**Product**
A self-propelled, rail-guided transfer cart. It carries sheet packs and steel coils between the bays of a sheet-metal plant.

**Why**
Cranes serve each bay but cannot cross between them. Fork trucks cannot take 20 t.

**Load and duty**
- Payload 20 t: packs of 2500 × 1250 mm on skids, or one coil of 1000 to 1500 mm diameter, 900 mm or wider
- Load surface at least 3.6 × 1.4 m, no higher than 1.0 m above the rails
- 12 m/min; 4 hours of travel between charges
- Charging overnight from a 230 V, 16 A socket

**Track and site**
- 24 kg/m rails flush with the floor, 1435 mm between heads; heads 51 mm wide; flange grooves 45 mm wide, 35 mm deep
- Slope up to 0.5%; indoors, 5 to 40 °C; dust and scrap on the rails
- Fork trucks cross the track, so nothing may lie along it
- At most 5.2 × 2.5 m overall and 6.5 t empty; 40 mm floor clearance away from the rails

**People**
- One operator walks beside it
- Anyone in its way is pressed with no more than 500 N
- Stopping must not depend on the speed control
- Side guards get stepped on: 1 kN anywhere
- Hand lifts in use and routine service: 25 kg (ISO 11228-1)

**Service**
- The load surface comes off as one piece, by crane or by a truck that lifts 2.5 t at 800 mm, with forks of 100 × 50 × 1800 mm
- A dead cart can be towed away loaded

**Business**
- 12 carts a year
- Works cost at most €38,000
- Maker: a steel fabricator with a machine shop. Its lathe takes work up to 350 mm in diameter. No single part may need more than €5,000 of tooling.

## Design

**What 20 t does to four wheels**

I allow 5.5 t for the cart, so 25.5 t or 250 kN roll. With the load centred, each wheel carries 62.5 kN. A coil does not always sit in the middle. I want three coil positions, and the outer ones lie 1 m off centre. On a 3 m wheelbase the near axle then takes 5/6 of the coil: 196 × 5/6 / 2 + 13.5 = 95 kN a wheel. That figure sizes the wheelsets.

For traction I assume 1.5% for rolling and flange friction, 0.5% for slope and a start at 0.05 m/s². Together that is 6.3 kN.

**Power with nothing on the floor**

A trailing cable or a floor conductor would lie where fork trucks cross, so the cart carries batteries. Level running needs 3.75 kN × 0.2 m/s = 750 W at the rail. At 75% efficiency, with the controls, this is about 22 A at 48 V, or 90 Ah in four hours. Eight 6 V gel blocs of 210 Ah stay above half charge. An on-board 25 A charger puts 90 Ah back in about four hours plus the final taper.

**One motor, one driven axle**

Two motors would need two reducers, two brakes and matched control. The cost aim rules that out if one axle grips. The worst case is a coil at the idler end, which leaves 60 kN on the driven wheels. At a friction of 0.12 they pull 7.2 kN, above the 6.3 needed.

A 2.2 kW motor gives 14.5 N m at 1450 rpm. Through 133:1 at 94% this is 1,800 N m, or 10.3 kN at the rail. The controller's current limit holds the peak to 2,700 N m, the reducer's rating. The reducer's hollow output takes a cross shaft, and a gear coupling at each end accepts small errors of line.

The wheel is 350 mm in diameter. The reducer's motor flange reaches 125 mm below the axle, which leaves 50 mm to the floor. A 300 mm wheel would leave 25 mm and miss the clearance.

**Wheels held on both sides, and free to drop**

An overhung wheel 100 mm outside its bearing would put 9.5 kN m into one plate. I set each wheel inside a box beam with a 22216 spherical roller bearing in either web. The outer bearing takes 74 kN, and the shaft's worst moment falls to 74 kN × 41.5 mm = 3.1 kN m. On 100 mm diameter this is 31 MPa.

The treads are 47 mm wide. The cart can shift 5.5 mm before a flange meets its rail, and a 65 mm tread would then stand 14 mm over the flush floor. At 47 mm it ends 4 mm inside the head's outer edge, which leaves room for the flange's slope and wear. Once they have used it up, the cart shifts 9.5 mm, and on the other rail the tread, without its 2 mm bevel, covers 30 mm of the head. If 13 mm of that is rounded edge, 17 mm carry the 95 kN, which is 1,070 MPa at the surface of a flat head. A crowned head takes more until it has worn flat.

The bearing housings are flanged cartridges. Their 170 mm spigots bear in the crowns of seats that are open below: 74 kN on 170 × 15 mm is 29 MPa. With the keeper strip, the housings' bolts and any coupling guard, coupling and grease line undone, the complete wheelset drops out.

**Weld first, bore afterwards**

A welded frame this size will not hold bearing alignment. The laser therefore leaves 5 mm in the seats. After welding and stress relief, the four seats of an axle are bored on one bar. The reducer's seat is milled from the same bores, and a shim sets its final height.

Each beam's two 15 mm S355 walls are 610 mm deep. A centred coil gives 98 kN × 3 m / 4 = 74 kN m per beam, or 40 MPa in the two walls alone. Six channels tie the beams together.

**A deck with openings under the coils**

Each bloc weighs 32 kg and must be hoisted. Drawing the bank out sideways would cut an opening some 750 mm long and 270 mm high through both walls of a beam. I take it out upward instead. The 733 × 532 mm bank stands under a clear 770 × 560 mm bay, closed by loose covers.

A coil saddle now stands over the edge of that bay. A 15 × 150 mm coaming carries it to ribs over the cross beams. The 98 kN enters at two lines 194 mm either side of the coil's axis, which gives 13.2 kN m. With a 150 mm strip of the deck as flange, the stress is about 130 MPa.

The saddles are HDPE blocks with a 150° V, 24.4 kg each, and are stowed in side trays. NBR pads cover the deck. Those over service openings are loose and weigh about 24 kg at most.

Four M20 bolts hold the platform. Its middle pockets are 130 × 90 mm clear for forks, and slings pass through the corner pockets.

**Stopping before someone is squeezed**

Safety scanners at both ends would cost more and would also stop for harmless traffic. I buy full-width foam bumpers that trip within 25 mm and yield another 125 mm under 400 N.

The brake gives 20 × 133 = 2,660 N m, which can skid lightly loaded driven wheels. In that case 7.2 kN, less 1.25 kN on a 0.5% downhill slope, slows 25.5 t at 0.233 m/s². The stop takes 30 mm for a 0.15 s delay plus 86 mm of braking, or 116 mm of the 125. A lightly loaded motor can run 10% fast, and then it takes 33 + 104 = 137 mm.

Stop buttons and bumpers open a safety relay, which drops two contactors in series. The brake's lead runs through a contact of each, so either one applies the brake whatever the controller does.

For towing, the brake is released by hand and a pin locks the handle out. If the brake stays on, the pull on the level is 2,660 / 0.175 + 3,750 = 19 kN. Each eye is rated 31 kN.

**Cables and grease**

Power runs in single 16 mm² cores, good for 105 A at 40 °C against an 84 A peak. They are clipped under the cross beams and along the inner web, out of the open underside. Each core has its own gland, level with its terminal. Nylon lines bring grease to the inner bearings from nipples on the end walls.

**Twelve a year**

Volume and cost favour laser-cut plate, sawn bar and folded sheet, which need no dedicated tooling. Only the wheels (48 a year) and housings (96) are cast, from simple patterns. The 394 mm wheel flange exceeds the lathe, so the wheel has six holes that clamp it to the mill's table. Shafts are turned and ground 42CrMo4.

**Building and reaching things**

The frame is welded, relieved, bored and painted. Wheelsets are finished on the bench and raised into place. The gearmotor follows, then bumpers, battery, cabinet and cables, side bars, and last the platform. In service, covers open over the battery, the motor's brushes and brake, the charger and the junction boxes. The side bar in front of the cabinet unscrews before its door opens.

**Check against the brief**

- Payload 20 t: to be tested, at 24 t.
- Packs and coils: met for size; packs of 2.5 × 1.25 m fit the deck, two saddles span 856 mm under a coil of 900, and the saddles' V takes both coil diameters. Not shown: how far the HDPE creeps under 20 t at 40 °C, which must be worked out.
- Load surface: met, 4.0 × 1.6 m for 3.6 × 1.4, at 900 mm of 1,000; stowed saddles reach 902.
- Speed: met at rated motor speed, 12.0 m/min.
- One operator: met; a pendant on the near side drives the cart at 0.2 m/s, a slow walk.
- Four hours' travel: to be tested, also at 5 °C, where gel blocs give less; 90 of 210 Ah by calculation.
- Charging: met, 6 to 7 A of the socket's 16.
- Track: met for gauge, grooves and heads; flanges 22 mm deep, 1424 mm over their faces, and treads that end 4 mm inside the heads' outer edges, less what the flange's slope and wear take. To be tested: how the rails bear 1,070 MPa or more, as their steel and the exact shape of their heads are not known. The buyer must supply both, and the permitted wheel load be worked out from them before release.
- Slope: to be tested; 7.2 kN of grip for 6.3 rests on the assumed friction of 0.12.
- Heat: met for the power cables; to be tested in the closed cabinet. Dust and scrap: to be tested; sweepers run 12 mm above the rails.
- Nothing along the track: met. Inductive sensors would need steel plates 30 mm high on the floor at each end, so the cart carries readers instead. Two transponders at each end, supplied with the cart and sunk flush in the floor, tell them to slow and stop it. Only past these, at the track's ends, do stops with 400 mm boards stand. To be tested: the readers' range, 60 mm rated for a gap of 50, also with scrap on the transponders.
- Overall size: met, 4.72 × 2.19 m of 5.2 × 2.5, over bumpers and screw heads.
- Empty mass: to be weighed; 5.5 t estimated.
- Clearance: met, 50 mm for 40.
- Pressing force: missed; the bumper is rated under 400 N, but with the speed 10% up the cart stops 12 mm too late. Greasy rails add to that, and below a friction of 0.11 the target is missed even at rated speed. The idler wheels must get spring-applied brakes too, sized by stops on greased rails; they add cost and must also release for towing.
- Stop without the speed control: met by the circuit.
- Step load: met; 1 kN on a bar's outer edge puts 77 MPa in the stays' wall plates, which yield at 235. A shoe 100 mm wide on the free edge of the bar's leg puts 98 MPa in aluminium that yields at 170.
- Hand lifts: met for the saddles, 24.4 kg. The loose middle pads come to about 24 kg and are to be weighed, as rubber varies in density; above 1.24 kg/dm³ they must be cut in two.
- Platform exchange: to be tested; about 1.8 t estimated. The side bars stop the truck 1.09 m from the platform's middle, which takes 1.96 of its 2.0 t m; the four saddles must come off first, which leaves 1.7 × 1.09 = 1.85. The pendant holder blocks one fork pocket and must be unscrewed first.
- Towing: met with the drive's brake alone, on a rigid bar because the towed cart has no brake. With brakes on the idlers, their release and the pull on the eyes must still be checked.
- Cost: not costed; the whole cart, idler brakes included, must be priced against €38,000. The single drive, bought bumpers and plate construction serve it.
- Tooling: not costed; only castings need patterns, and each needs a quote under €5,000.

The main weakness is that nothing is sprung. Only frame twist evens out a low rail, so the track must be laid well. This stays open: I must work out how low a rail may lie before a wheel lifts or another, which may already carry 95 kN, is overloaded, and ask the buyer for the track's levels.

The model that follows still lacks the idler brakes, and is not released until they are in.

design.py (build123d, millimetres) builds the pieces and their assembly, and ends with product, the parts list, where each made piece names the folder of its shop programs. Its other words: bodies: what moves as one, the first standing still; joins: how the copies of a body hold; joints: a tree, each at 0 in the pose drawn; after: joints that move first; holds_by: the pair that keeps a setting, or hand, or load; stops: copies that meet at the end of a range; loops: pins that close a linkage; couples: gears, screws, belts and cables; rolls: how it runs on the floor; cables: drawn only; order: each copy with the way it comes from, and how far; show: about six seconds of the product at work; comes_out: pulls right out; along: threaded on before the wire is fixed; slings: cloth or cord fast to two bodies; carries: the load of its use; yearly: how many are made in a year; spec: the ratings, loads, sizes and flows of such a product; drives: what moves each axis; tools: tool points with their payload; unit: two parts of one bought reducer or screw. Part 1 of 5:

FILE: design.py
"""Battery rail transfer cart for 20 t of sheet packs or coils. x runs along the track. Heights are given from the rail head."""

import math
from functools import cache

from build123d import *


# ---------------------------------------------------------------- body
LENGTH, WIDTH = 4000, 1600
END_X, SIDE_Y = LENGTH / 2, WIDTH / 2
FOOT_Z, WALL_Z = 50, 660  # lower and upper edge of the walls
WALL_T, RIB_T, TOP_T = 15, 10, 30
BODY_Z = WALL_Z + TOP_T
EDGE_BREAK, SHEET_BREAK = 0.5, 0.3  # cut edges that a hand meets are ground off at 45 degrees, on plate and on thin sheet
INNER_X, INNER_Y = END_X - WALL_T, SIDE_Y - WALL_T
STRIP_H, STRIP_T = 35, 6  # flat bar along the foot of each side wall
KEEPER_L, KEEPER_SCREW = 1000, (250, 450)  # under each wheel it is screwed on, so that the wheelset can drop out
WEB_Y = 590  # inboard face of each box beam
BEAM_W = INNER_Y - WEB_Y - WALL_T
BEAM_RIB_X, SNIPE = (405, 1280, 1720), 20  # diaphragms and their cut corners
BEAM_FLOOR_L = 2 * BEAM_RIB_X[1] + RIB_T
CROSS_H, CROSS_W, CROSS_T = 250, 80, 10  # channel of the cross beams
CROSS_Z = WALL_Z - CROSS_H
MID_CROSS_X, KNEE_X, END_CROSS_X = 400, 1300, 1720  # backs of the cross beams
POWER_CLIP_Y, CHARGE_CLIP_Y = 27, 315  # tapped holes for the cable clips under them
WEB_CLIP_X, MOTOR_CLIP_Z, BRAKE_CLIP_Z = 960, 460, 274  # and for those of the motor and brake cables on the inner web, above and below the duct
KNEE_W, KNEE_H, KNEE_CUT = 220, 260, 120  # braces under the cross beams
HATCH_X, HATCH_W, HATCH_R = ((MID_CROSS_X + CROSS_W, KNEE_X), (KNEE_X + CROSS_W, END_CROSS_X - CROSS_W)), 1000, 40  # service openings between the cross beams
END_HATCH_X, END_HATCH = 1844, (220, 1150)  # over the junction boxes and the charger
DUCT_L, DUCT_H, DUCT_W, DUCT_T = 600, 60, 40, 2  # cable ducts
DUCT_Z, DUCT_X, END_DUCT_Z = 360, 960, 410
CLEAR = {4: 4.5, 5: 5.5, 6: 6.6, 8: 9, 10: 11, 12: 13.5, 14: 15.5, 16: 17.5, 20: 22, 30: 33}  # ISO 273 clearance holes

# ---------------------------------------------------------------- platform
POCKET_Z, DECK_Z, DECK_T = 790, 855, 15
RAIL_W, RAIL_H = 30, DECK_Z - POCKET_Z  # edge rail
RECESS = 3  # the side plates stand back from the edge rail
PLATFORM_H, POCKET_H = DECK_Z - BODY_Z, POCKET_Z - BODY_Z
END_POCKET_X = (1688, END_X - RIB_T)
MID_POCKET_X = (180, 330)
# To be exchanged, the platform is slung through its corner pockets or, with the pendant holder unscrewed, taken by forks of 1800 in the middle ones.
HOLD_X, HOLD_Y, ACCESS_D = 1773, 712, 70  # a platform bolt in each corner pocket, and the hole above it
HOLD_HOLE, HOLD_WASHER = 28, (60, 22, 4)  # the holes take up 4 of error each way; with the platform off, the threads take M20 lifting points for the chassis
DECK_RIB_X = (MID_CROSS_X + 20, KNEE_X + 20)  # each stands over a cross beam
LID, LID_R, LID_GAP = (254, 596), 10, 2  # service covers
LID_RIB, LID_RIB_X, LID_GRIP, LID_GRIP_Y = (50, 530), 80, (120, 36), 180  # the height and length of their two ribs, and their two hand slots
LID_PITCH = (LID[0] + LID_GAP, LID[1] + LID_GAP)
BAY_X, BAY = 905, (3 * LID_PITCH[0] + LID_GAP, LID_PITCH[1] + LID_GAP)  # three covers lie over the battery, and three over the motor's brushes and brake
END_BAY = (LID_PITCH[0] + LID_GAP, 2 * LID_PITCH[1] + LID_GAP)  # two lie over each end hatch
LEDGE_W, LEDGE_H, LEDGE_SHORT = 20, 40, 30  # the bars that they lie on
COAMING_L, COAMING_H = DECK_RIB_X[1] - DECK_RIB_X[0] - RIB_T, PLATFORM_H - DECK_T  # beside each bay a coaming carries the saddle of a 20 t coil to the ribs, at 130 MPa
GAS_SLOT, GAS_SLOT_Y, GAS_SLOT_DOWN = (140, 36), (150, 540), 35  # slots on both sides of the coamings lead the battery's gas to the open pockets
PAD_T, PAD_GAP, PAD_BEVEL = 45, 6, 4
PAD_PITCH, SIDE_PAD_W, MID_PAD_W, TILE_L, TILE_W = 1000, 370, 500, 500, 400
PAD_Z = DECK_Z + PAD_T
PAD_GROOVE, PAD_GROOVE_Y, PAD_GRIP = (42, 20), 130, (120, 40, 25)  # under a middle pad: two grooves, and a hand recess in each long edge
PAD_STOP, PAD_STOP_X, PAD_GRIP_R = (40, 10, 160), 1400, 12  # bars on the deck lie in the grooves of the loose ones
SADDLE_X = 1000
TRAY_L, TRAY_W, TRAY_H, TRAY_T = 1000, 200, 70, 10
TRAY_Y = SIDE_Y - RECESS + TRAY_W / 2
SADDLE_L, SADDLE_W, SADDLE_H = 960, 176, 202  # the saddles are stowed in the trays; for a coil, two are set in the channels between the pads
SADDLE_SLOPE, SADDLE_ROOT, SADDLE_LAND, SADDLE_LEAN, SADDLE_WALL = 15, 160, 40, 16, 108  # a V of 150 degrees, in which a coil of 1500 lies 73 above the pads
GRIP_L, GRIP_D, GRIP_DEEP, GRIP_Y, GRIP_UP = 50, 32, 10, 45, 160  # hand recess in each end
CHANNEL_Y = (MID_PAD_W / 2 + SIDE_Y - SIDE_PAD_W) / 2
SADDLE_STOP = (20, 30, 160)  # bars across the channels make three seats in each

# ---------------------------------------------------------------- wheels and bearings
AXLE_X, WHEEL_D = 1500, 350
AXLE_Z = WHEEL_D / 2
GAUGE, GAUGE_PLAY = 1435, 5.5  # 24 kg/m rail, between the heads
HUB_Y, HUB_L, HUB_D, WHEEL_BORE = 655, 85, 160, 100
DISC_Z, HUB_FACE_D = 90, 190  # the disc's cast face, and the faced recess that runs 8 clear of the housing
FLANGE_H, FLANGE_T, FLANGE_LEAN, TREAD_W = 22, 25, 10, 47  # the tread is 4 narrower than the rail's head, so it stays off the flush floor
TREAD_Z = GAUGE / 2 - GAUGE_PLAY - HUB_Y  # where the tread begins, from the hub's inner face
RIM_T, DISC_T, DISH_LEAN, ROOT_R, CAST_R = 30, 32, 10, 5, 8
WHEEL_HRC = 36  # 335 HB; rim, disc and hub are equally thick, and harden alike
CLAMP_PCD, CLAMP_HOLES = 230, 6  # the wheel is too large for the lathe, so it is screwed to the mill's table
BEARING_BORE, BEARING_OD, BEARING_W = 80, 140, 33  # spherical roller bearing 22216
NUT_OD, NUT_W, NUT_PITCH = 105, 15, 2  # locknut KM 16, M80 x 2
TAB_T, TAB_RING, TAB_OD, TAB_W = 1.75, 95, 112, 10  # tab washer MB 16
TAB_SLOT, TAB_SLOT_Z = (12, 6, 30, 4.5), 42  # its slot in the shaft, given like a keyway, and how far that is from the bearing's shoulder
FLOAT = 2  # the outer bearing floats so far each way
SEAL_OD, SEAL_W = 125, 12  # lip seal 100 x 125 x 12
SPIGOT_D, SPIGOT_L, SHOULDER = 170, 52, 37  # bearing housing
HOUSING_D, HOUSING_T, EAR, EAR_R = 176, 15, (264, 120), 20
HOUSING_BOLT = (108, 38)
SEAT_D, SEAT_MOUTH, SEAT_LEAD = SPIGOT_D + 0.05, 180, (20, 30)  # each spigot bears in the crown of a seat in the wall or web, which is open below
SEAT_STOCK = 5  # for 4 of error in the frame: once it is welded and stress relieved, the four seats of an axle are bored in line and their bolt holes tapped
COVER_T, SEAL_COVER_T, COVER_BORE, COVER_ROOM, COVER_PCD, COVER_LAND = 10, 16, 124, 3, 155, 4
COVER_TAP, COVER_SINK, NIPPLE_R = 15, 11, 54
GREASE_Y, FITTING_H = 500, 19  # the inner bearings are greased through lines from nipples on the end walls
SHAFT_D, SHAFT_END_D, SHAFT_SEAL = 70, 60, (90, 10)  # drive shafts, and lip seal 70 x 90 x 10
WHEEL_SEAL_LEAD, SHAFT_SEAL_LEAD, SEAL_LEAD_ANGLE = 3, 2, 30  # ISO 6194-1 lead-ins on the wheel shafts for the lips of both seals, on the radius
COLLAR_D, COLLAR_L = 115, 10
WHEEL_FIT, END_FIT, SEAT_FIT = 0.08, 0.06, 0.02  # interference: H7/s6 in wheels and coupling hubs, which go on warm; m6 in bearings
THREAD_L, RELIEF_L, RELIEF_D = 12, 4, 77  # the bearing's seat runs on under the tab washer
CENTRE_DEEP = 6  # 60 degree centres for grinding
WHEEL_KEY, END_KEY, DRIVE_KEY, MOTOR_KEY = (28, 16, 70, 10, 6.4), (18, 11, 70, 7, 4.4), (20, 12, 160, 7.5, 4.9), (8, 7, 50, 4, 3.3)  # DIN 6885 A: width, height, length, depth in shaft and hub
KEYWAY_R, KEY_BEVEL = 0.6, 0.8  # DIN 6885: the corners of the wheel's keyway, and the edges of the keys
OUTER_SEAT = SIDE_Y - SHOULDER + FLOAT - HUB_Y  # bearing shoulders on the shaft, from the hub's inner face
INNER_SEAT = WEB_Y + SHOULDER - HUB_Y
JOURNAL_L = BEARING_W + NUT_W + 2

# ---------------------------------------------------------------- drive
RATIO = 133  # 1450 rpm at the motor is 12 m/min
COUPLING_Y, COUPLING_L, COUPLING_D, COUPLING_PCD, COUPLING_T = 310, 80, 160, 132, 14
SHAFT_GAP = 2  # each shaft ends so far inside its half coupling
HOLLOW_L, HOLLOW_D, CIRCLIP = 260, 95, (67, 2.5, 2.65)  # reducer output; DIN 471 70: groove, ring, slot
CASE_W, CASE_LOW, CASE_TOP, CASE_REACH, CASE_BOLT = 210, 122, 212, 240, (90, 80)  # reducer
BED_W, BED_T = 840, 20  # drive plate, and its thickness at the seat
BED_SEAT = 360  # the seat of the reducer and the guards is milled across it and drilled in the welded frame, from the axle's bores
BED_Z = CROSS_Z - BED_T
SHIM_T, SHIM_EDGE = BED_Z - AXLE_Z - CASE_TOP, 25  # the shim is picked to bring the couplings into line
GUARD_L, GUARD_R, GUARD_T, GUARD_HOLE, GUARD_FLANGE, GUARD_BOLT = 190, 95, 1.5, 80, 35, (60, 20)  # coupling guards
MOTOR_FLANGE, MOTOR_PCD, MOTOR_SPIGOT, MOTOR_FLANGE_T = 250, 215, 180, 14  # IEC B5 flange FF215
MOTOR_D, MOTOR_L, MOTOR_SHAFT = 176, 340, (28, 60)
MOTOR_BOX, MOTOR_BOX_Z = (60, 100, 110), 205  # terminal box
BRAKE_D, BRAKE_L, BRAKE_BORE, BRAKE_COVER_L = 128, 48, 20, 70
BRAKE_LEAD_Z, RELEASE_Z, RELEASE_ARM, RELEASE_SWING, ANCHOR_Z = 40, 22, 170, 8, 52  # the brake's hand release, and the anchor of its Bowden cable
PULL_XZ, PULL_PIVOT, PULL_L, PULL_SWING, PULL_SCREW = (-760, 520), (35, 22), 160, 40, 22  # its handle on the far wall
INDEX_R, INDEX_D, INDEX_IN, INDEX_STROKE, INDEX_BARREL = 18, 6, 6, 7, (14, 22)  # a sprung pin locks the handle both at rest and out
PULL_SWITCH_Y, PULL_SWITCH_HOLE = -62, 12  # a switch under it opens the stop loops as it leaves its rest

# ---------------------------------------------------------------- bumpers and side bars
BAR_Y, BAR_Z, BAR_H, BAR_W, BAR_T = 1090, 325, 140, 30, 4
SPLICE_X, SPLICE_GAP, BAR_SCREW = 650, 2, (20, 48)
POST_HOLE, POST_WASHER = 11, (17, 6.4, 3)  # wide holes under thick washers take up 2.5 of the frame's error at each end
STAY_W, STAY_T, STAY_FOOT_H, STAY_HEAD_H, STAY_BOLT = 80, 8, 170, 120, (22, 73)
ARM_H, ARM_W, TUBE_T = 80, 30, 3
VENT_D = 8.5  # in each hollow that welding closes
CARRIER_GAP, CARRIER_W, CARRIER_H = 50, 30, 40
CARRIER_X = END_X + CARRIER_GAP + CARRIER_W  # its front face
POST_H, POST_TAP = BAR_H - 2 * BAR_T - 2, 15
CARRIER_L = 2 * (BAR_Y - BAR_T - CARRIER_W)
ANGLE_W, ANGLE_T, ANGLE_Y, ANGLE_TOP, ANGLE_BOLT, ANGLE_BOLT_Z = 70, 6, 670, 440, 45, (230, 420)
ANGLE_FOOT = 210
BAR_FOOT, TUBE_Z = BAR_Z - BAR_H / 2, (BAR_H - CARRIER_H) / 2
NOSE_L, NOSE_W, NOSE_H, NOSE_RAIL = 282, 2 * BAR_Y, 135, 23  # foam bumper on its rail
FOAM_L = NOSE_L - NOSE_RAIL
NOSE_TOP = ((0, 132), (127, 113), (FOAM_L, 64))  # three points of the foam's arched top
NOSE_BROW, NOSE_EDGE, NOSE_TIP, NOSE_SKIN = 30, 10, 40, 1
NOSE_BOLT_Y, NOSE_TAP, NOSE_ACCESS, NOSE_LEAD = (300, 900), 16, 21, (450, 330)  # its screws and their washers go in through the backs of the tubes
NOSE_HOLE = 9  # wide holes under thick washers take up 1.5 each way between the rail and the welded carrier
# Loaded, with the rotor's inertia and 0.15 s of delay, the cart stops 73 after the bumper trips; 96 with the brake 20% down and the speed 10% up.
TRIP, OVERTRAVEL = 25, 125
STROKE = TRIP + OVERTRAVEL
# A dead cart is towed on a rigid bar with its brake release pinned out, at 3.7 kN; with the brake on it takes 19 kN, and each eye is rated 31.
TOW_Z, TOW_RIB_W, TOW_WASHER, TOW_NUT = 110, 80, (56, 31, 4), (46, 25.6)  # the eyes pass through the end walls, whose feet a rib stiffens
BUFFER_Y, BUFFER_Z, BUFFER_D, BUFFER_L, BUFFER_STUD = 540, 140, 100, 80, (12, 36)
SWEEPER, SWEEPER_Y, SWEEPER_Z, SWEEPER_BOLT = (80, 125, 10), 740, 12, (22, 95)

# ---------------------------------------------------------------- electrics
CABINET_X, CABINET_Y, CABINET_Z = 30, SIDE_Y + STRIP_T, 355  # it stands off the wall, clear of the foot strip
CABINET_L, CABINET_H, CABINET_DEEP, DOOR_DEEP, DOOR_GAP = 870, 570, 167, 20, 2
SHEET_T, CABINET_RIM = 1.5, 20
DOOR_Z = CABINET_DEEP + DOOR_GAP + DOOR_DEEP
WALL_RAIL, CABINET_BOLT = (980, 30), (470, 245)  # two rails behind the cabinet end in its lugs
PANEL_STUD, SPACER_L = (370, CABINET_BOLT[1]), 15  # the screws that fix it to them are the mounting plate's studs
PANEL, PANEL_T = (780, 520), 5  # mounting plate
PANEL_Z = SHEET_T + SPACER_L + PANEL_T
# Each cable has a gland of its own, level with its terminals. The lowest two lie below the side bar
GLAND_Z = {"pendant": 550, "battery plus": 508, "battery minus": 466, "motor M1": 410, "motor M2": 368, "front control": 257, "rear control": 215, "brake": 173}
GLAND_OUT, GLAND_D = 82, 25
ENTRY_X, ENTRY_Z, ENTRY_D = 560, (500, 404), 45  # cable holes through the box beams
LOW_ENTRY = (ENTRY_X, GLAND_Z["rear control"])  # for the control and brake cables
LOCK_XY, ISOLATOR_XY, BUTTON_PITCH, BUTTON_Y, PILOT_D = (338, 249), (-33, 150), 50, 63, 22
HINGE_X, HINGE_HOLE, HINGE_T, HINGE_R, CLINCH_HOLE = 280, (15, 11), 1.5, 3, 5.4
DOOR_OPEN, SEAL_BAND, SEAL_INSET = 85, 15, 5.5
HINGE_Z = CABINET_DEEP - 1
STRUT_X, STRUT_FOOT, STRUT_SCREW, STRUT_D, STRUT_ROD = 395, 28, 15, 16, 8  # two friction stays of 60 N hold the door's 19 N m wherever it is left
STRUT_TOP, STRUT_LOW = (CABINET_H / 2 - SHEET_T - STRUT_FOOT, 120), (-88, DOOR_Z - SHEET_T - STRUT_FOOT)  # their pins, under the roof and on the door
SOUNDER_X, SOUNDER_OUT, SOUNDER_SCREW, SOUNDER_HOLE = -365, 50, 30, 10
DIN_L, SHORT_DIN_L, DIN_EDGE, DIN_H = 300, 160, 10, 7.5  # EN 60715 rail 35 x 7.5
CONTROL_RAIL, TERMINAL_RAIL = (-235, 150), (310, 100)
SHORT_RAIL = (TERMINAL_RAIL[0], LOW_ENTRY[1] - CABINET_Z)
MODULE_X = {"Logic relay": -345, "Logic extension": -272, "Safety relay": -212, "Converter": -160, "Circuit breaker": (-120, -100)}
MODULE = {"Logic relay": (72, 90, 58), "Logic extension": (72, 90, 58), "Safety relay": (45, 100, 110), "Converter": (55, 124, 100), "Circuit breaker": (18, 82, 70), "Terminal strip": (220, 60, 45), "Control strip": (120, 60, 45)}
TERMINALS = {"Logic relay": 10, "Logic extension": 12, "Safety relay": 10, "Converter": 3, "Circuit breaker": 1, "Terminal strip": 8, "Control strip": 22}  # in each of two rows
TERMINAL_PITCH, POWER_TERMINALS = 3.5, ("battery plus", "battery minus", "motor M1", "motor M2")
CONTROLLER_XY, CONTROLLER, CONTROLLER_SCREW, CONTROLLER_STUD_X = (90, -130), (200, 150, 60), (90, 65), (-60, -20, 20, 50)
CONTACTORS, CONTACTOR, CONTACTOR_SCREW = [(-170, -130), (-80, -130)], (56, 64, 70), 44
AUXILIARY = (14, 40, 50)  # the block on each contactor's side, with its mirror contact and its contact in the brake's lead
PRECHARGE_XY, PRECHARGE_RELAY, PRECHARGE_SCREW = (-150, -15), (40, 36, 48), 28
RESISTOR_XY, RESISTOR, RESISTOR_SCREW, RESISTOR_L = (-50, PRECHARGE_XY[1]), (65, 27, 26), (17.5, 18.5), 88
HANDLE_SCREW = 24  # the 48 x 48 pattern of a 64 mm switch plate
ISOLATOR_BLOCK, ISOLATOR_SCREW = (60, 60, 70), 40  # it stands on the mounting plate, and its shaft reaches the door's handle
TOWER_Y, TOWER_Z, TOWER_OUT, TOWER_D, TOWER_FOOT = 665, 525, 55, 70, (64, 83)
TOWER_WAIST = (58, 45, 20)  # between the foot and the socket: diameter, height and length
TOWER_TIERS = {"Tower base": 133, "Red lamp": 46, "Tower ring": 18, "Amber lamp": 34, "Tower cap": 28}
SHELF_W, SHELF_T, SHELF_SCREW = 80, 6, 24  # lamp and sensor brackets
TOWER_LEG, TOWER_BOLT_DOWN, TOWER_HOLE = 40, 27, 14
LAMP_HOLE_D, LAMP_HOLE_Z, WEB_HOLE_X = 30, 466, 1880
# The sensors read transponders; their faces are 50 above the rail head, level with the walls' feet. Each meets two transponders sunk flush in the floor: the first slows the cart to a creep, the second stops it.
# Past them, the track's end stop has a board 400 high that trips the bumper before its blocks meet the buffers.
SENSOR_Y, SENSOR_Z, SENSOR_OUT, SENSOR_D, SENSOR_LEG, SENSOR_BOLT_UP = 250, 80, TOW_RIB_W + 70, 30, 70, 55
STOP_Z, STOP_BOX, STOP_SCREW, STOP_HOLE = 605, (68, 68, 53), 42, 20  # emergency stops at both ends of the far wall
JUNCTION_X, JUNCTION_Z, JUNCTION, JUNCTION_SCREW = 1850, 360, (120, 80, 55), 70
KNEE_HOLE_Y = 555
CHARGER_Z, CHARGER, CHARGER_SCREW = 240, (300, 180, 90), (162, 60)
CHARGER_LEAD_OUT, CHARGER_DC_Y, CHARGER_PORT = 70, 90, (20, 10)  # M20 x 1.5 glands
INLET_Z, INLET_D, INLET_SCREW, EARTH_Y = 540, 44, 28, 100
BLOC, BLOC_GAP, POST_X, POST_UP = (261, 181, 250), 3, 85, 14  # 6 V 210 Ah
BLOC_LUG, BLOC_LUG_Y, ROW_GAP = (40, 6, 20), 75, 10  # each bloc's lifting lugs; the strap's rods stand between the two rows
BATTERY_X, BATTERY_Z = -BAY_X, 70  # the bank of 733 x 532 stands under the rear bay's clear 770 x 560, so each bloc is hoisted straight out
BIN_T, BIN_RIM, BIN_BOLT = 4, 56, (200, 408)  # battery tray
BIN = (2 * BLOC[0] + ROW_GAP + 2 * BLOC_GAP + 2 * BIN_T, 4 * BLOC[1] + 5 * BLOC_GAP + 2 * BIN_T, 76)
BEARER_H, BEARER_W, BEARER_T, BEARER_X = 80, 45, 6, 383  # the rear one passes under the knees
BIN_TOP = BATTERY_Z - BIN_T + BIN[2]
STRAP_W, STRAP_T, STRAP_L, SPONGE_W, SPONGE_T = 60, 8, 720, 20, 7
STRAP_BOLT_Y, STRAP_BOLT_L, WELD_NUT = BLOC[1] + BLOC_GAP, 290, (8, 14, 6.5)  # two M8 rods are locked in weld nuts under the tray; their nuts come off from above
BLOC_TOP = BATTERY_Z + BLOC[2]
STRAP_Z = BLOC_TOP + SPONGE_T
FUSE_XZ, FUSE_BOX, FUSE_SCREW = (520, 452), (160, 240, 90), 132  # on the far wall, over its cable holes
PENDANT, PENDANT_X, PENDANT_TILT = (470, 78, 58), -92, 30
HOLDER_L, HOLDER_T, HOLDER_FLOOR, HOLDER_LIP, HOLDER_BACK, HOLDER_Z = 490, 3, 96, 52, 50, 762
HOLDER_SCREW = (180, 39)  # it lies across a fork pocket, so two screws hold it to the edge rail
BIG_SIGN, SMALL_SIGN, SIGN_T, SIGN_EDGE = (460, 160), (270, 70), 1.5, 9
BIG_SIGN_XZ, SMALL_SIGN_XZ = ((907, 542), (-1343, 542)), ((1845, 592), (-1795, 592))
TYPE_PLATE, TYPE_PLATE_XZ = (160, 60), ((-820, 600),)

# ---------------------------------------------------------------- the load
PACK, PACK_X = (2500, 1250, 136), -220
BAND, BAND_X, EDGE_GUARD = (20, 1), 1010, (100, 3, 45)  # three steel straps round each pack, over edge guards
SKID_H, RUNNER_W, RUNNER_X, BOARD = 100, 88, (270, 940), (100, 30)

BASE = (Align.CENTER, Align.CENTER, Align.MIN)
TOP = (Align.CENTER, Align.CENTER, Align.MAX)


# ---------------------------------------------------------------- patterns and sections
def tan(angle):
    return math.tan(math.radians(angle))


def both(*values):
    return [sign * v for v in values for sign in (1, -1)]


def corners(x, y, at=(0, 0)):
    return [(at[0] + a, at[1] + b) for a in both(x) for b in both(y)]


def pair(x, at=(0, 0)):
    return [(at[0] + a, at[1]) for a in both(x)]


def circle(pcd, count, start=45):
    return [(pcd / 2 * math.cos(a), pcd / 2 * math.sin(a)) for a in (math.radians(start + 360 * k / count) for k in range(count))]


def holes(d, spots):
    """Round holes in the open sketch."""
    with Locations(*spots):
        Circle(d / 2, mode=Mode.SUBTRACT)


def blind(d, depth, places):
    """Blind holes in the open part; each runs down the z axis of its place."""
    with Locations(*places):
        Cylinder(d / 2, depth, align=TOP, mode=Mode.SUBTRACT)


def foot_edges(plate):
    """The long edges at the foot of an upright plate."""
    return plate.edges().filter_by(Axis.X).group_by(Axis.Y)[0]


def cut_edges(plate):
    """The outline and the openings on both faces of a plate, without its round holes."""
    return plate.edges().filter_by(Plane.XY).filter_by(lambda edge: not edge.is_closed)


def upper_edges(plate):
    return cut_edges(plate).group_by(Axis.Z)[-1]


def along_sheet(edges, t):
    """Leaves out the short edges across the thickness."""
    return [edge for edge in edges if edge.length > 1.1 * t]


def half_section(points):
    """What is revolved about z: (radius, z) corner by corner."""
    with BuildSketch(Plane.XZ) as section:
        Polygon(*points, align=None)
    return section.sketch


def beside(points, gap):
    """The polyline that runs gap to the left of another."""
    ways = [(Vector(b) - Vector(a)).normalized() for a, b in zip(points, points[1:])]
    lefts = [Vector(-w.Y, w.X) for w in ways]
    return [tuple(Vector(p) + (a + b) * (gap / (1 + a.dot(b))))[:2] for p, a, b in zip(points, [lefts[0], *lefts], [*lefts, lefts[-1]])]


def folded(points, t, radii, plane=Plane.XZ):
    """Section of bent sheet that lies to the left of points; radii: the inside radius of each bend."""
    other = beside(points, t)
    left = [(Vector(b) - Vector(a)).cross(Vector(c) - Vector(b)).Z > 0 for a, b, c in zip(points, points[1:], points[2:])]
    with BuildSketch(plane) as section:
        with BuildLine():
            FilletPolyline(*points, radius=[r + t * turn for r, turn in zip(radii, left)])
            FilletPolyline(*other, radius=[r + t * (not turn) for r, turn in zip(radii, left)])
            Line(points[0], other[0])
            Line(points[-1], other[-1])
        make_face()
    return section.sketch


def pan_points(width, depth, t, rim):
    """Floor, two walls and their rims, which turn inward if rim is positive."""
    wall = [(width / 2, 0), (width / 2, depth - t * (rim < 0))] + [(width / 2 - rim, depth - t * (rim < 0))] * bool(rim)
    return [(-x, y) for x, y in reversed(wall)] + wall


def pan_section(width, depth, t, rim, plane):
    points = pan_points(width, depth, t, rim)
    return folded(points, t, [t] * (len(points) - 2), plane)


def channel(w, h, t):
    """Channel with its back on the x axis."""
    with BuildSketch() as section:
        Rectangle(w, h, align=(Align.CENTER, Align.MIN))
        with Locations((0, t)):
            Rectangle(w - 2 * t, h, align=(Align.CENTER, Align.MIN), mode=Mode.SUBTRACT)
    return section.sketch


def hollow_section(w, h, t):
    with BuildSketch() as section:
        RectangleRounded(w, h, 2 * t)
        RectangleRounded(w - 2 * t, h - 2 * t, t, mode=Mode.SUBTRACT)
    return section.sketch


def hexagon(flats, bore=0, z=0):
    with BuildSketch(Plane.XY.offset(z)) as section:
        RegularPolygon(flats / 2, 6, major_radius=False)
        if bore:
            Circle(bore / 2, mode=Mode.SUBTRACT)
    return section.sketch


def shaft_keyway(key, d, z):
    """Cuts the seat of a parallel key on the +x side of the open part."""
    with BuildSketch(Plane.YZ.offset(d / 2 - key[3])) as seat:
        with Locations((0, z)):
            SlotOverall(key[2], key[0], rotation=90)
    extrude(seat.sketch, amount=key[1], mode=Mode.SUBTRACT)


def hub_keyway(key, d, z0, z1, corner=0):
    with BuildSketch(Plane.XY.offset(z0)) as way:
        Rectangle(d / 2 + key[4], key[0], align=(Align.MIN, Align.CENTER))
        if corner:
            fillet(way.vertices(), corner)
    extrude(way.sketch, amount=z1 - z0, mode=Mode.SUBTRACT)


# ---------------------------------------------------------------- hole patterns that two pieces share
AXLES = pair(AXLE_X, (0, AXLE_Z))
HOUSING_BOLTS = [p for at in AXLES for p in corners(*HOUSING_BOLT, at)]
KEEPER_SCREWS = [(x + dx, FOOT_Z + STRIP_H / 2) for x in both(AXLE_X) for dx in both(*KEEPER_SCREW)]
STAYS = pair(SPLICE_X, (0, BAR_Z))
STAY_BOLTS = [p for at in STAYS for p in corners(*STAY_BOLT, at)]
ENTRIES = [(ENTRY_X, z) for z in ENTRY_Z]
CABINET_BOLTS = corners(*CABINET_BOLT, (CABINET_X, CABINET_Z))
SIGN_SCREWS = [p for size, places in ((BIG_SIGN, BIG_SIGN_XZ), (SMALL_SIGN, SMALL_SIGN_XZ), (TYPE_PLATE, TYPE_PLATE_XZ)) for at in places for p in corners(size[0] / 2 - SIGN_EDGE, size[1] / 2 - SIGN_EDGE, at)]
JUNCTIONS = pair(JUNCTION_X, (0, JUNCTION_Z))
JUNCTION_SCREWS = [p for at in JUNCTIONS for p in pair(JUNCTION_SCREW, at)]
FUSE_SCREWS = [(FUSE_XZ[0], FUSE_XZ[1] + z) for z in both(FUSE_SCREW)]
STOPS = pair(WEB_HOLE_X, (0, STOP_Z))
STOP_SCREWS = [p for at in STOPS for p in pair(STOP_SCREW, at)]
PULL_SCREWS = pair(PULL_SCREW, PULL_XZ)
PULL_SWITCH = (PULL_XZ[0], PULL_XZ[1] + PULL_SWITCH_Y)
WEB_HOLES = [*pair(WEB_HOLE_X, (0, LAMP_HOLE_Z)), PULL_XZ]
NIPPLES = pair(GREASE_Y, (0, AXLE_Z + NIPPLE_R))
NOSE_LEADS = pair(-NOSE_LEAD[0], (0, NOSE_LEAD[1]))  # in the front wall and in the rear wall
NOSE_BOLTS = [(y, BAR_Z + z) for y in both(*NOSE_BOLT_Y) for z in both(TUBE_Z)]
POST_SCREWS = corners(CARRIER_X - CARRIER_W / 2, BAR_SCREW[1], (0, BAR_Z))
ANGLE_HEELS = [y - ANGLE_W / 2 for y in both(ANGLE_Y)]
ANGLE_BOLTS = [(y + ANGLE_BOLT, z) for y in ANGLE_HEELS for z in ANGLE_BOLT_Z]
BUFFERS = pair(BUFFER_Y, (0, BUFFER_Z))
SWEEPER_BOLTS = [p for y in both(SWEEPER_Y) for p in pair(SWEEPER_BOLT[0], (y, SWEEPER_Z + SWEEPER_BOLT[1]))]
TOWER_BOLTS = pair(SHELF_SCREW, (TOWER_Y, TOWER_Z - TOWER_BOLT_DOWN))
SENSOR_BOLTS = pair(SHELF_SCREW, (SENSOR_Y, SENSOR_Z + SENSOR_BOLT_UP))
CHARGER_SCREWS = corners(*CHARGER_SCREW, (0, CHARGER_Z))
INLET_SCREWS = corners(INLET_SCREW, INLET_SCREW, (0, INLET_Z))
EARTH_SCREWS = [(EARTH_Y, INLET_Z)]
GUARD_BOLTS = [p for y in both(COUPLING_Y) for p in corners(GUARD_R + GUARD_BOLT[1], GUARD_BOLT[0], (0, y))]
HOLD_BOLTS = corners(HOLD_X, HOLD_Y)
CLIP_TAPS = [(-CROSS_H / 2, CROSS_W / 2, z) for z in both(POWER_CLIP_Y, CHARGE_CLIP_Y)]
MOTOR_CLIP_TAPS, BRAKE_CLIP_TAPS = [(WEB_CLIP_X, MOTOR_CLIP_Z + z) for z in both(POWER_CLIP_Y)], [(WEB_CLIP_X, BRAKE_CLIP_Z)]
STRAP_BOLTS = [(0, y) for y in both(STRAP_BOLT_Y)]
HOLDER_SCREWS = pair(HOLDER_SCREW[0], (PENDANT_X, HOLDER_Z + HOLDER_SCREW[1]))
COVER_SCREWS = circle(COVER_PCD, 4)
BUTTONS = [(ISOLATOR_XY[0] + (k - 1.5) * BUTTON_PITCH, BUTTON_Y) for k in range(4)]
LOCKS = pair(LOCK_XY[0], (0, LOCK_XY[1]))
DOOR_HOLES = [(-x, y) for x, y in (*LOCKS, ISOLATOR_XY, *BUTTONS)]  # seen from inside
HANDLE_SCREWS = corners(HANDLE_SCREW, HANDLE_SCREW, ISOLATOR_XY)
HANDLE_HOLES = [(-x, y) for x, y in HANDLE_SCREWS]
HINGE_SCREW_X = [x + step for x in both(HINGE_X) for step in both(HINGE_HOLE[0])]
HINGE_SCREWS = [p for y in both(HINGE_HOLE[1]) for p in pair(HINGE_HOLE[0], (0, y))]  # the door's, then the cabinet's
ROOF_SCREWS, DOOR_SCREWS = corners(STRUT_X, STRUT_SCREW, (0, STRUT_TOP[1])), corners(STRUT_X, STRUT_SCREW, (0, STRUT_LOW[0]))
RAIL_SCREWS = pair(DIN_L / 2 - DIN_EDGE, CONTROL_RAIL) + [(x, y + dy) for (x, y), length in ((TERMINAL_RAIL, DIN_L), (SHORT_RAIL, SHORT_DIN_L)) for dy in both(length / 2 - DIN_EDGE)]
RESISTOR_SCREWS = corners(*RESISTOR_SCREW, RESISTOR_XY)
POWER_SCREWS = corners(*CONTROLLER_SCREW, CONTROLLER_XY) + [(x, y + dy) for (x, y), step in (*((at, CONTACTOR_SCREW) for at in CONTACTORS), (ISOLATOR_XY, ISOLATOR_SCREW), (PRECHARGE_XY, PRECHARGE_SCREW)) for dy in both(step)]


# ---------------------------------------------------------------- chassis
def seat_notch(stock=0):
    """The opening for a bearing housing: the crown, and the mouth that leads up to it. Origin: the axle."""
    mouth, foot, (lead_in, lead_up) = SEAT_MOUTH / 2, FOOT_Z - AXLE_Z, SEAT_LEAD
    side = [(mouth, foot), (mouth, 0), (mouth - lead_in, lead_up)]
    with BuildSketch() as notch:
        Circle(SEAT_D / 2 - stock)
        Polygon(*side, *[(-x, y) for x, y in reversed(side)], align=None)
    return notch.sketch


def bearing_seats(stock):
    """Cuts both axles' seats and their bolt holes in the open sketch."""
    notch = seat_notch(stock)
    with Locations(*AXLES):
        add(notch, mode=Mode.SUBTRACT)
    holes(14, HOUSING_BOLTS)


@cache
def make_side_wall(near, stock=0):
    with BuildPart() as wall:
        with BuildSketch():
            with Locations((0, FOOT_Z)):
                Rectangle(LENGTH, WALL_Z - FOOT_Z, align=(Align.CENTER, Align.MIN))
            bearing_seats(stock)
            holes(8, STAY_BOLTS)
            holes(6, KEEPER_SCREWS)
            holes(ENTRY_D, ENTRIES)
            if near:
                holes(ENTRY_D, [LOW_ENTRY])
                holes(8, CABINET_BOLTS)
                holes(4, SIGN_SCREWS)
            else:
                holes(STOP_HOLE, [*STOPS, PULL_XZ])
                holes(PULL_SWITCH_HOLE, [PULL_SWITCH])
                holes(6, FUSE_SCREWS + PULL_SCREWS)
                holes(4, STOP_SCREWS)
        extrude(amount=WALL_T)
        ends = wall.edges().filter_by(Axis.Y).group_by(Axis.Z)[-1].sort_by(Axis.X)
        chamfer([*foot_edges(wall), ends[0], ends[-1]], EDGE_BREAK)
    return wall.part


def make_near_wall():
    return make_side_wall(True)


def make_far_wall():
    return make_side_wall(False)


@cache
def make_inner_web(stock=0):
    with BuildPart() as web:
        with BuildSketch():
            with Locations((0, FOOT_Z)):
                Rectangle(2 * INNER_X, WALL_Z - FOOT_Z, align=(Align.CENTER, Align.MIN))
            bearing_seats(stock)
            holes(ENTRY_D, [*ENTRIES, LOW_ENTRY])
            holes(LAMP_HOLE_D, WEB_HOLES)
            holes(5, JUNCTION_SCREWS)
            holes(6, MOTOR_CLIP_TAPS + BRAKE_CLIP_TAPS)
        extrude(amount=WALL_T)
        chamfer(foot_edges(web), EDGE_BREAK)
    return web.part


@cache
def make_end_wall(rear):
    with BuildPart() as wall:
        with BuildSketch():
            with Locations((0, FOOT_Z)):
                Rectangle(2 * INNER_Y, WALL_Z - FOOT_Z, align=(Align.CENTER, Align.MIN))
            holes(10, ANGLE_BOLTS)
            holes(CLEAR[EYE_D], [(0, TOW_Z)])
            holes(CLEAR[10], SWEEPER_BOLTS)
            holes(CLEAR[12], BUFFERS)
            holes(LAMP_HOLE_D, [*pair(TOWER_Y, (0, LAMP_HOLE_Z)), NOSE_LEADS[rear]])
            holes(6, TOWER_BOLTS + SENSOR_BOLTS + NIPPLES)
            if rear:
                holes(6, CHARGER_SCREWS + EARTH_SCREWS)
                holes(INLET_D + 1, [(0, INLET_Z)])
                holes(4, INLET_SCREWS)
        extrude(amount=WALL_T)
        chamfer(foot_edges(wall), EDGE_BREAK)
    return wall.part


def make_front_wall():
    return make_end_wall(False)


def make_rear_wall():
    return make_end_wall(True)


@cache
def make_flat_bar(w, h, length):
    with BuildPart() as bar:
        with BuildSketch():
            Rectangle(w, h)
        extrude(amount=length / 2, both=True)
    return bar.part


@cache
def make_beam_floor():
    with BuildPart() as floor:
        add(make_flat_bar(BEAM_W, WALL_T, BEAM_FLOOR_L))
        chamfer(floor.edges().filter_by(Axis.X), EDGE_BREAK)
    return floor.part


def make_tow_rib():
    return make_flat_bar(TOW_RIB_W, WALL_T, 2 * WEB_Y)


def make_foot_strip():
    return make_flat_bar(STRIP_T, STRIP_H, LENGTH - 2 * KEEPER_L)


@cache
def make_sunk_bar(length, w, sunk, plain=()):
    """A flat bar along x, with countersinks for M6 screws in its upper face."""
    with BuildPart() as bar:
        Box(length, w, STRIP_T, align=BASE)
        with Locations(*[(x, 0, STRIP_T) for x in both(*sunk)]):
            CounterSinkHole(CLEAR[6] / 2, SUNK_HEAD[0] / 2, counter_sink_angle=90)
        if plain:
            blind(CLEAR[8], STRIP_T, [Pos(x, 0, STRIP_T) for x in both(*plain)])
    return bar.part


def make_keeper_strip():
    return make_sunk_bar(KEEPER_L, STRIP_H, KEEPER_SCREW)


@cache
def make_beam_rib():
    with BuildPart() as rib:
        with BuildSketch() as outline:
            Rectangle(BEAM_W, WALL_Z - FOOT_Z - WALL_T, align=(Align.CENTER, Align.MIN))
            chamfer(outline.vertices(), SNIPE)
        extrude(amount=RIB_T)
    return rib.part


@cache
def make_cross_beam():
    with BuildPart() as beam:
        extrude(channel(CROSS_H, CROSS_W, CROSS_T), amount=WEB_Y, both=True)
        blind(6, CROSS_T, [Pos(*p) * Rot(0, -90, 0) for p in CLIP_TAPS])
    return beam.part


@cache
def make_knee():
    """Braces a box beam. Origin: the corner between the inner web and the cross beam."""
    with BuildPart() as knee:
        with BuildSketch():
            Polygon((0, 0), (-KNEE_W, 0), (-KNEE_W, KNEE_CUT - KNEE_H), (KNEE_CUT - KNEE_W, -KNEE_H), (0, -KNEE_H), align=None)
            holes(ENTRY_D, [(KNEE_HOLE_Y - WEB_Y, DUCT_Z - CROSS_Z)])
        extrude(amount=RIB_T)
    return knee.part


@cache
def make_drive_plate():
    """Origin: on the milled seat, over the axle."""
    with BuildPart() as plate:
        with BuildSketch(Plane.XY.offset(-SEAT_STOCK)):
            with Locations(((KNEE_X + END_CROSS_X) / 2 - AXLE_X, 0)):
                Rectangle(END_CROSS_X - KNEE_X - 2 * CROSS_T, BED_W)
            holes(CLEAR[20], corners(*CASE_BOLT))
            holes(8, GUARD_BOLTS)
        extrude(amount=SEAT_STOCK + BED_T)
        Box(BED_SEAT, BED_W, SEAT_STOCK, align=(Align.CENTER, Align.CENTER, Align.MAX), mode=Mode.SUBTRACT)
    return plate.part


@cache
def make_reducer_shim():
    with BuildPart() as shim:
        with BuildSketch():
            RectangleRounded(*(2 * (v + SHIM_EDGE) for v in CASE_BOLT), 10)
            holes(CLEAR[20], corners(*CASE_BOLT))
        extrude(amount=SHIM_T)
    return shim.part


GUARD_DEEP, GUARD_TOP = GUARD_R - 1, BED_Z - AXLE_Z
GUARD_SECTION = [(-GUARD_R, GUARD_DEEP), (-GUARD_R, 0), (GUARD_TOP - GUARD_T, 0), (GUARD_TOP - GUARD_T, -GUARD_FLANGE)]
GUARD_ENDS = (2 * GUARD_T - GUARD_R, GUARD_TOP - 2 * GUARD_T)


@cache
def make_coupling_guard():
    """Two of them and the drive plate box a coupling in. Origin: outside its back, level with the shaft."""
    with BuildPart() as guard:
        extrude(pan_section(GUARD_L, GUARD_DEEP, GUARD_T, 0, Plane.XZ.offset(-GUARD_ENDS[1])), amount=GUARD_ENDS[1] - GUARD_ENDS[0], dir=(0, -1, 0))
        extrude(folded(GUARD_SECTION, GUARD_T, [GUARD_T] * 2, Plane.YZ), amount=GUARD_L / 2 - 2 * GUARD_T, both=True)
        blind(GUARD_HOLE, GUARD_L, [Pos(GUARD_L / 2, 0, GUARD_R) * Rot(0, 90, 0)])
        notches = guard.edges().filter_by(GeomType.CIRCLE).group_by(SortBy.RADIUS)[-1]
        chamfer(along_sheet(upper_edges(guard) + notches, GUARD_T), SHEET_BREAK)
        with BuildSketch(Plane.XY.offset(2 * GUARD_T)):  # the edges beside the two open corners
            with Locations(*pair(GUARD_L / 2, (0, GUARD_ENDS[0])), *pair(GUARD_L / 2 - 2 * GUARD_T, (0, -GUARD_R))):
                RegularPolygon(SHEET_BREAK, 4)
        extrude(amount=GUARD_DEEP, mode=Mode.SUBTRACT)
        blind(CLEAR[8], GUARD_T, [Pos(x, GUARD_TOP, -GUARD_BOLT[1]) * Rot(-90, 0, 0) for x in both(GUARD_BOLT[0])])
    return guard.part


@cache
def make_battery_bearer():
    with BuildPart() as bearer:
        extrude(channel(BEARER_H, BEARER_W, BEARER_T), amount=WEB_Y, both=True)
        blind(CLEAR[8], BEARER_T, [Pos(BEARER_H / 2, BIN_BOLT[1] - BEARER_X, z) * Rot(0, 90, 0) for z in both(BIN_BOLT[0])])
    return bearer.part


@cache
def make_tube(w, h, t, length):
    with BuildPart() as tube:
        extrude(hollow_section(w, h, t), amount=length / 2, both=True)
    return tube.part


def make_cable_duct():
    return make_tube(DUCT_W, DUCT_H, DUCT_T, DUCT_L)


@cache
def make_top_plate():
    with BuildPart() as plate:
        with BuildSketch():
            Rectangle(LENGTH, WIDTH)
            for start, end in HATCH_X:
                with Locations(*pair((start + end) / 2)):
                    RectangleRounded(end - start, HATCH_W, HATCH_R, mode=Mode.SUBTRACT)
            with Locations(*pair(END_HATCH_X)):
                RectangleRounded(*END_HATCH, HATCH_R, mode=Mode.SUBTRACT)
            holes(20, HOLD_BOLTS)
        extrude(amount=TOP_T)
        chamfer(cut_edges(plate), EDGE_BREAK)
    return plate.part


@cache
def make_rail_sweeper():
    with BuildPart() as sweeper:
        with BuildSketch() as outline:
            Rectangle(*SWEEPER[:2], align=(Align.CENTER, Align.MIN))
            chamfer(outline.vertices(), SWEEPER[2])
            holes(10, pair(SWEEPER_BOLT[0], (0, SWEEPER_BOLT[1])))
        extrude(amount=SWEEPER[2])
    return sweeper.part


@cache
def make_sign(w, h):
    with BuildPart() as sign:
        with BuildSketch():
            RectangleRounded(w, h, 2)
            holes(CLEAR[4], corners(w / 2 - SIGN_EDGE, h / 2 - SIGN_EDGE))
        extrude(amount=SIGN_T)
        chamfer(upper_edges(sign), SHEET_BREAK)
    return sign.part


def make_large_sign():
    return make_sign(*BIG_SIGN)


def make_small_sign():
    return make_sign(*SMALL_SIGN)


def make_type_plate():
    return make_sign(*TYPE_PLATE)


# ---------------------------------------------------------------- platform
@cache
def make_deck_plate():
    with BuildPart() as deck:
        with BuildSketch():
            Rectangle(LENGTH - 2 * RIB_T, WIDTH - 2 * RAIL_W)
            holes(ACCESS_D, HOLD_BOLTS)
            for x, size in ((BAY_X, BAY), (END_HATCH_X, END_BAY)):
                with Locations(*pair(x)):
                    RectangleRounded(*size, LID_R + LID_GAP, mode=Mode.SUBTRACT)
        extrude(amount=DECK_T)
        chamfer([edge for wire in deck.faces().sort_by(Axis.Z)[-1].inner_wires() for edge in wire.edges() if not edge.is_closed], EDGE_BREAK)  # round the bays; the outline is welded
    return deck.part


def make_hatch_ledge():
    return make_flat_bar(LEDGE_W, LEDGE_H, BAY[0] - LEDGE_SHORT)


def make_end_ledge():
    return make_flat_bar(LEDGE_W, LEDGE_H, END_BAY[1] - LEDGE_SHORT)


def make_hatch_coaming():
    return make_flat_bar(WALL_T, COAMING_H, COAMING_L)


@cache
def make_service_cover():
    """Lies loose on its ledges, flush with the deck: 15 kg with its ribs. The middle hole takes an end pad's plug."""
    with BuildPart() as cover:
        with BuildSketch():
            RectangleRounded(*LID, LID_R)
            holes(ACCESS_D, [(0, 0)])
            with Locations(*[(0, y) for y in both(LID_GRIP_Y)]):
                SlotOverall(*LID_GRIP, rotation=90, mode=Mode.SUBTRACT)
        extrude(amount=RIB_T)
        under_grips = [edge for wire in cover.faces().sort_by(Axis.Z)[0].inner_wires() for edge in wire.edges() if not edge.is_closed]
        chamfer([*upper_edges(cover), *under_grips], EDGE_BREAK)
    return cover.part


def make_cover_rib():
    return make_flat_bar(RIB_T, *LID_RIB)

@cache
def make_deck_plug():
    """Glued under an end pad, which it locates; the two weigh 11 kg, and lift off by the pad's free edge."""
    with BuildPart() as plug:
        Cylinder(ACCESS_D / 2 - LID_GAP, DECK_T, align=BASE)
    return plug.part


def make_saddle_stop():
    return make_flat_bar(*SADDLE_STOP)


def make_pad_stop():
    return make_flat_bar(*PAD_STOP)


RAIL_TAPS = [(-RAIL_W / 2, z - DECK_Z + RAIL_H / 2, x) for x, z in HOLDER_SCREWS]


@cache
def make_edge_rail():
    """Both are tapped for the pendant holder, so the platform goes on either way round."""
    with BuildPart() as rail:
        add(make_flat_bar(RAIL_W, RAIL_H, LENGTH))
        chamfer(rail.edges().filter_by(Plane.XY), EDGE_BREAK)
        blind(6, POST_TAP, [Pos(*p) * Rot(0, -90, 0) for p in RAIL_TAPS])
    return rail.part


def make_long_side():
    return make_flat_bar(WALL_T, POCKET_H, END_POCKET_X[0] - MID_POCKET_X[1])


def make_short_side():
    return make_flat_bar(WALL_T, POCKET_H, 2 * MID_POCKET_X[0])


@cache
def make_cross_plate(reach, low, high, slots=()):
    """An upright plate across the platform, notched for the edge rails."""
    with BuildPart() as plate:
        with BuildSketch():
            with Locations((0, low)):
                Rectangle(2 * reach, POCKET_H - low, align=(Align.CENTER, Align.MIN))
                Rectangle(WIDTH - 2 * RAIL_W, high - low, align=(Align.CENTER, Align.MIN))
            if slots:
                with Locations(*[(y, high - GAS_SLOT_DOWN) for y in both(*slots)]):
                    SlotOverall(*GAS_SLOT, mode=Mode.SUBTRACT)
        extrude(amount=RIB_T)
    return plate.part


@cache
def make_platform_end():
    with BuildPart() as plate:
        add(make_cross_plate(SIDE_Y, 0, PLATFORM_H))
        level = plate.edges().filter_by(Axis.X).group_by(Axis.Z)[-1].sort_by(Axis.Y)
        upright = plate.edges().filter_by(Axis.Y).group_by(Axis.X)
        chamfer([level[0], level[-1], *upright[0], *upright[-1]], EDGE_BREAK)
    return plate.part


@cache
def make_pocket_web():
    with BuildPart() as web:
        add(make_cross_plate(SIDE_Y, RIB_T, PLATFORM_H - DECK_T, GAS_SLOT_Y[:1]))
        upright = web.edges().filter_by(Axis.Y).group_by(Axis.X)
        chamfer(upright[0] + upright[-1], EDGE_BREAK)
    return web.part


def make_deck_rib():
    return make_cross_plate(SIDE_Y - RECESS - WALL_T, 0, PLATFORM_H - DECK_T, GAS_SLOT_Y)


@cache
def make_pocket_floor(span, bolted):
    with BuildPart() as floor:
        with BuildSketch():
            Rectangle(span[1] - span[0], WIDTH, align=(Align.MIN, Align.CENTER))
            if bolted:
                holes(HOLD_HOLE, [(HOLD_X - span[0], y) for y in both(HOLD_Y)])
                with Locations((END_HATCH_X - span[0], 0)):
                    RectangleRounded(*END_HATCH, HATCH_R, mode=Mode.SUBTRACT)
        extrude(amount=RIB_T)
        chamfer(cut_edges(floor).sort_by(Axis.X)[2:-2], EDGE_BREAK)  # both long sides are welded
    return floor.part


def make_end_pocket_floor():
    return make_pocket_floor(END_POCKET_X, True)


def make_mid_pocket_floor():
    return make_pocket_floor(MID_POCKET_X, False)


@cache
def make_saddle_tray():
    with BuildPart() as tray:
        extrude(channel(TRAY_W, TRAY_H, TRAY_T), amount=TRAY_L / 2, both=True)
        chamfer(tray.edges().filter_by(Plane.XY), EDGE_BREAK)
    return tray.part


def make_tray_end():
    return make_flat_bar(RIB_T, TRAY_H - TRAY_T, TRAY_W - 2 * TRAY_T)


SADDLE_TOP_X = SADDLE_L / 2 - (SADDLE_H - SADDLE_WALL) * tan(SADDLE_LEAN)
SADDLE_APEX = SADDLE_H - (SADDLE_TOP_X - SADDLE_LAND) * tan(SADDLE_SLOPE)
SADDLE_HALF = [(SADDLE_L / 2, 0), (SADDLE_L / 2, SADDLE_WALL), (SADDLE_TOP_X, SADDLE_H), (SADDLE_TOP_X - SADDLE_LAND, SADDLE_H)]
GRIP_FACE = Pos(SADDLE_L / 2 - (GRIP_UP - SADDLE_WALL) * tan(SADDLE_LEAN), GRIP_UP, GRIP_Y) * Rot(0, 0, SADDLE_LEAN)  # x points out of the leaning end
GRIP_AXIS = GRIP_FACE * Pos(GRIP_D / 2 - GRIP_DEEP, 0, 0)


@cache
def make_coil_saddle():
    """Origin: the middle of its underside; y is its height."""
    with BuildPart() as saddle:
        with BuildSketch() as outline:
            Polygon(*SADDLE_HALF, (0, SADDLE_APEX), *[(-x, y) for x, y in reversed(SADDLE_HALF)], align=None)
            fillet(outline.vertices().sort_by_distance((0, SADDLE_APEX))[0], SADDLE_ROOT)
        extrude(amount=SADDLE_W / 2, both=True)
        with Locations(GRIP_AXIS, Rot(0, 180, 0) * GRIP_AXIS):
            Cylinder(GRIP_D / 2, GRIP_L, mode=Mode.SUBTRACT)
    return saddle.part


def pad_section(width):
    w = (width - PAD_GAP) / 2
    return [(-w, 0), (w, 0), (w, PAD_T - PAD_BEVEL), (w - PAD_BEVEL, PAD_T), (PAD_BEVEL - w, PAD_T), (-w, PAD_T - PAD_BEVEL)]


@cache
def make_pad(width, length):
    with BuildPart() as pad:
        with BuildSketch():
            Polygon(*pad_section(width), align=None)
        extrude(amount=(length - PAD_GAP) / 2, both=True)
    return pad.part


def make_side_pad():
    return make_pad(SIDE_PAD_W, PAD_PITCH)


@cache
def make_middle_pad():
    """24 kg; those over the covers lie loose, and are lifted by the recesses."""
    with BuildPart() as pad:
        add(make_pad(MID_PAD_W, PAD_PITCH))
        with Locations(*pair(PAD_GROOVE_Y)):
            Box(*PAD_GROOVE, PAD_PITCH, align=(Align.CENTER, Align.MIN, Align.CENTER), mode=Mode.SUBTRACT)
        with BuildSketch(Plane.XZ):
            with Locations(*pair((MID_PAD_W - PAD_GAP) / 2)):
                RectangleRounded(2 * PAD_GRIP[1], PAD_GRIP[0], PAD_GRIP_R)
        extrude(amount=-PAD_GRIP[2], mode=Mode.SUBTRACT)
    return pad.part


def make_end_pad():
    return make_pad(TILE_W, TILE_L)


# ---------------------------------------------------------------- wheelsets
RIM_Z = (TREAD_Z - FLANGE_T, TREAD_Z + TREAD_W)
RIM_R = WHEEL_D / 2 - RIM_T


def wheel_disc():
    """The faces that stay as cast: down the hub, across the disc and up the rim; then the dish that takes the outer housing."""
    back = DISC_Z - DISC_T
    inner = [(HUB_D / 2, 0), (HUB_D / 2 + back * tan(DISH_LEAN), back), (RIM_R - (back - RIM_Z[0]) * tan(DISH_LEAN), back), (RIM_R, RIM_Z[0])]
    outer = [(RIM_R, RIM_Z[1]), (RIM_R - (RIM_Z[1] - DISC_Z) * tan(DISH_LEAN), DISC_Z)]
    return inner, outer


@cache
def make_wheel():
    """Single-flange crane wheel: a normalised casting, quenched and tempered right through before it is ground. Origin: the hub's inner face."""
    r, tread, tip = WHEEL_BORE / 2, WHEEL_D / 2, WHEEL_D / 2 + FLANGE_H
    inner, outer = wheel_disc()
    with BuildPart() as wheel:
        with BuildSketch(Plane.XZ) as section:
            Polygon((r, 1), (r + 1, 0), *inner, (tip - 2, RIM_Z[0]), (tip, RIM_Z[0] + 2), (tip, TREAD_Z - FLANGE_H * tan(FLANGE_LEAN)), (tread, TREAD_Z),
                    (tread, RIM_Z[1] - 2), (tread - 2, RIM_Z[1]), *outer, (HUB_FACE_D / 2, DISC_Z), (HUB_FACE_D / 2, HUB_L), (r, HUB_L), align=None)
            fillet([v for v in section.vertices() if any(math.dist((v.X, v.Y), p) < 0.01 for p in (inner[1], inner[2], outer[1]))], CAST_R)
            fillet(section.vertices().sort_by_distance((tread, TREAD_Z))[0], ROOT_R)
        revolve(axis=Axis.Z)
        hub_keyway(WHEEL_KEY, WHEEL_BORE, 0, HUB_L, KEYWAY_R)
        blind(CLEAR[8], DISC_T, [Pos(*p, DISC_Z) for p in circle(CLAMP_PCD, CLAMP_HOLES, 30)])
    return wheel.part


def journal(shoulder, way):
    """From a bearing's shoulder outward: its seat, the thread relief, and the locknut's thread."""
    r, seat, relief = BEARING_BORE / 2, (BEARING_BORE + SEAT_FIT) / 2, JOURNAL_L - THREAD_L - RELIEF_L
    lead_in = [(WHEEL_BORE / 2, -WHEEL_SEAL_LEAD / tan(SEAL_LEAD_ANGLE)), (WHEEL_BORE / 2 - WHEEL_SEAL_LEAD, 0)]
    steps = [*lead_in, (seat, 0), (seat, relief), (RELIEF_D / 2, relief), (RELIEF_D / 2, relief + RELIEF_L), (r, relief + RELIEF_L), (r, JOURNAL_L - 1.5), (r - 1.5, JOURNAL_L)]
    return [(radius, shoulder + way * z) for radius, z in steps]


DRIVE_SHOULDER = COUPLING_Y + COUPLING_L - HUB_Y
DRIVE_END = COUPLING_Y + SHAFT_GAP - HUB_Y
END_R = (SHAFT_END_D + END_FIT) / 2
TAB_SLOTS = (INNER_SEAT - TAB_SLOT_Z, OUTER_SEAT + TAB_SLOT_Z)


def centred(outline):
    """A shaft's half section, with a centre hole in each end."""
    first, last, r = outline[0][1], outline[-1][1], CENTRE_DEEP * tan(30)
    return half_section([(0, first + CENTRE_DEEP), (r, first), *outline, (r, last), (0, last - CENTRE_DEEP)])


def wheel_shaft_outline(driven):
    """From the inner end to the outer. Origin: the collar's face that the wheel is pressed against."""
    seat, land = (WHEEL_BORE + WHEEL_FIT) / 2, WHEEL_BORE / 2
    lead_in = [(SHAFT_D / 2 - SHAFT_SEAL_LEAD, DRIVE_SHOULDER), (SHAFT_D / 2, DRIVE_SHOULDER + SHAFT_SEAL_LEAD / tan(SEAL_LEAD_ANGLE))]
    drive = [(END_R - 1, DRIVE_END), (END_R, DRIVE_END + 1), (END_R, DRIVE_SHOULDER), *lead_in, (SHAFT_D / 2, INNER_SEAT - JOURNAL_L)]
    middle = [(land, -COLLAR_L), (COLLAR_D / 2, -COLLAR_L), (COLLAR_D / 2, 0), (seat, 0), (seat, HUB_L), (land, HUB_L + 1)]
    return drive * driven + journal(INNER_SEAT, -1)[::-1] + middle + journal(OUTER_SEAT, 1)
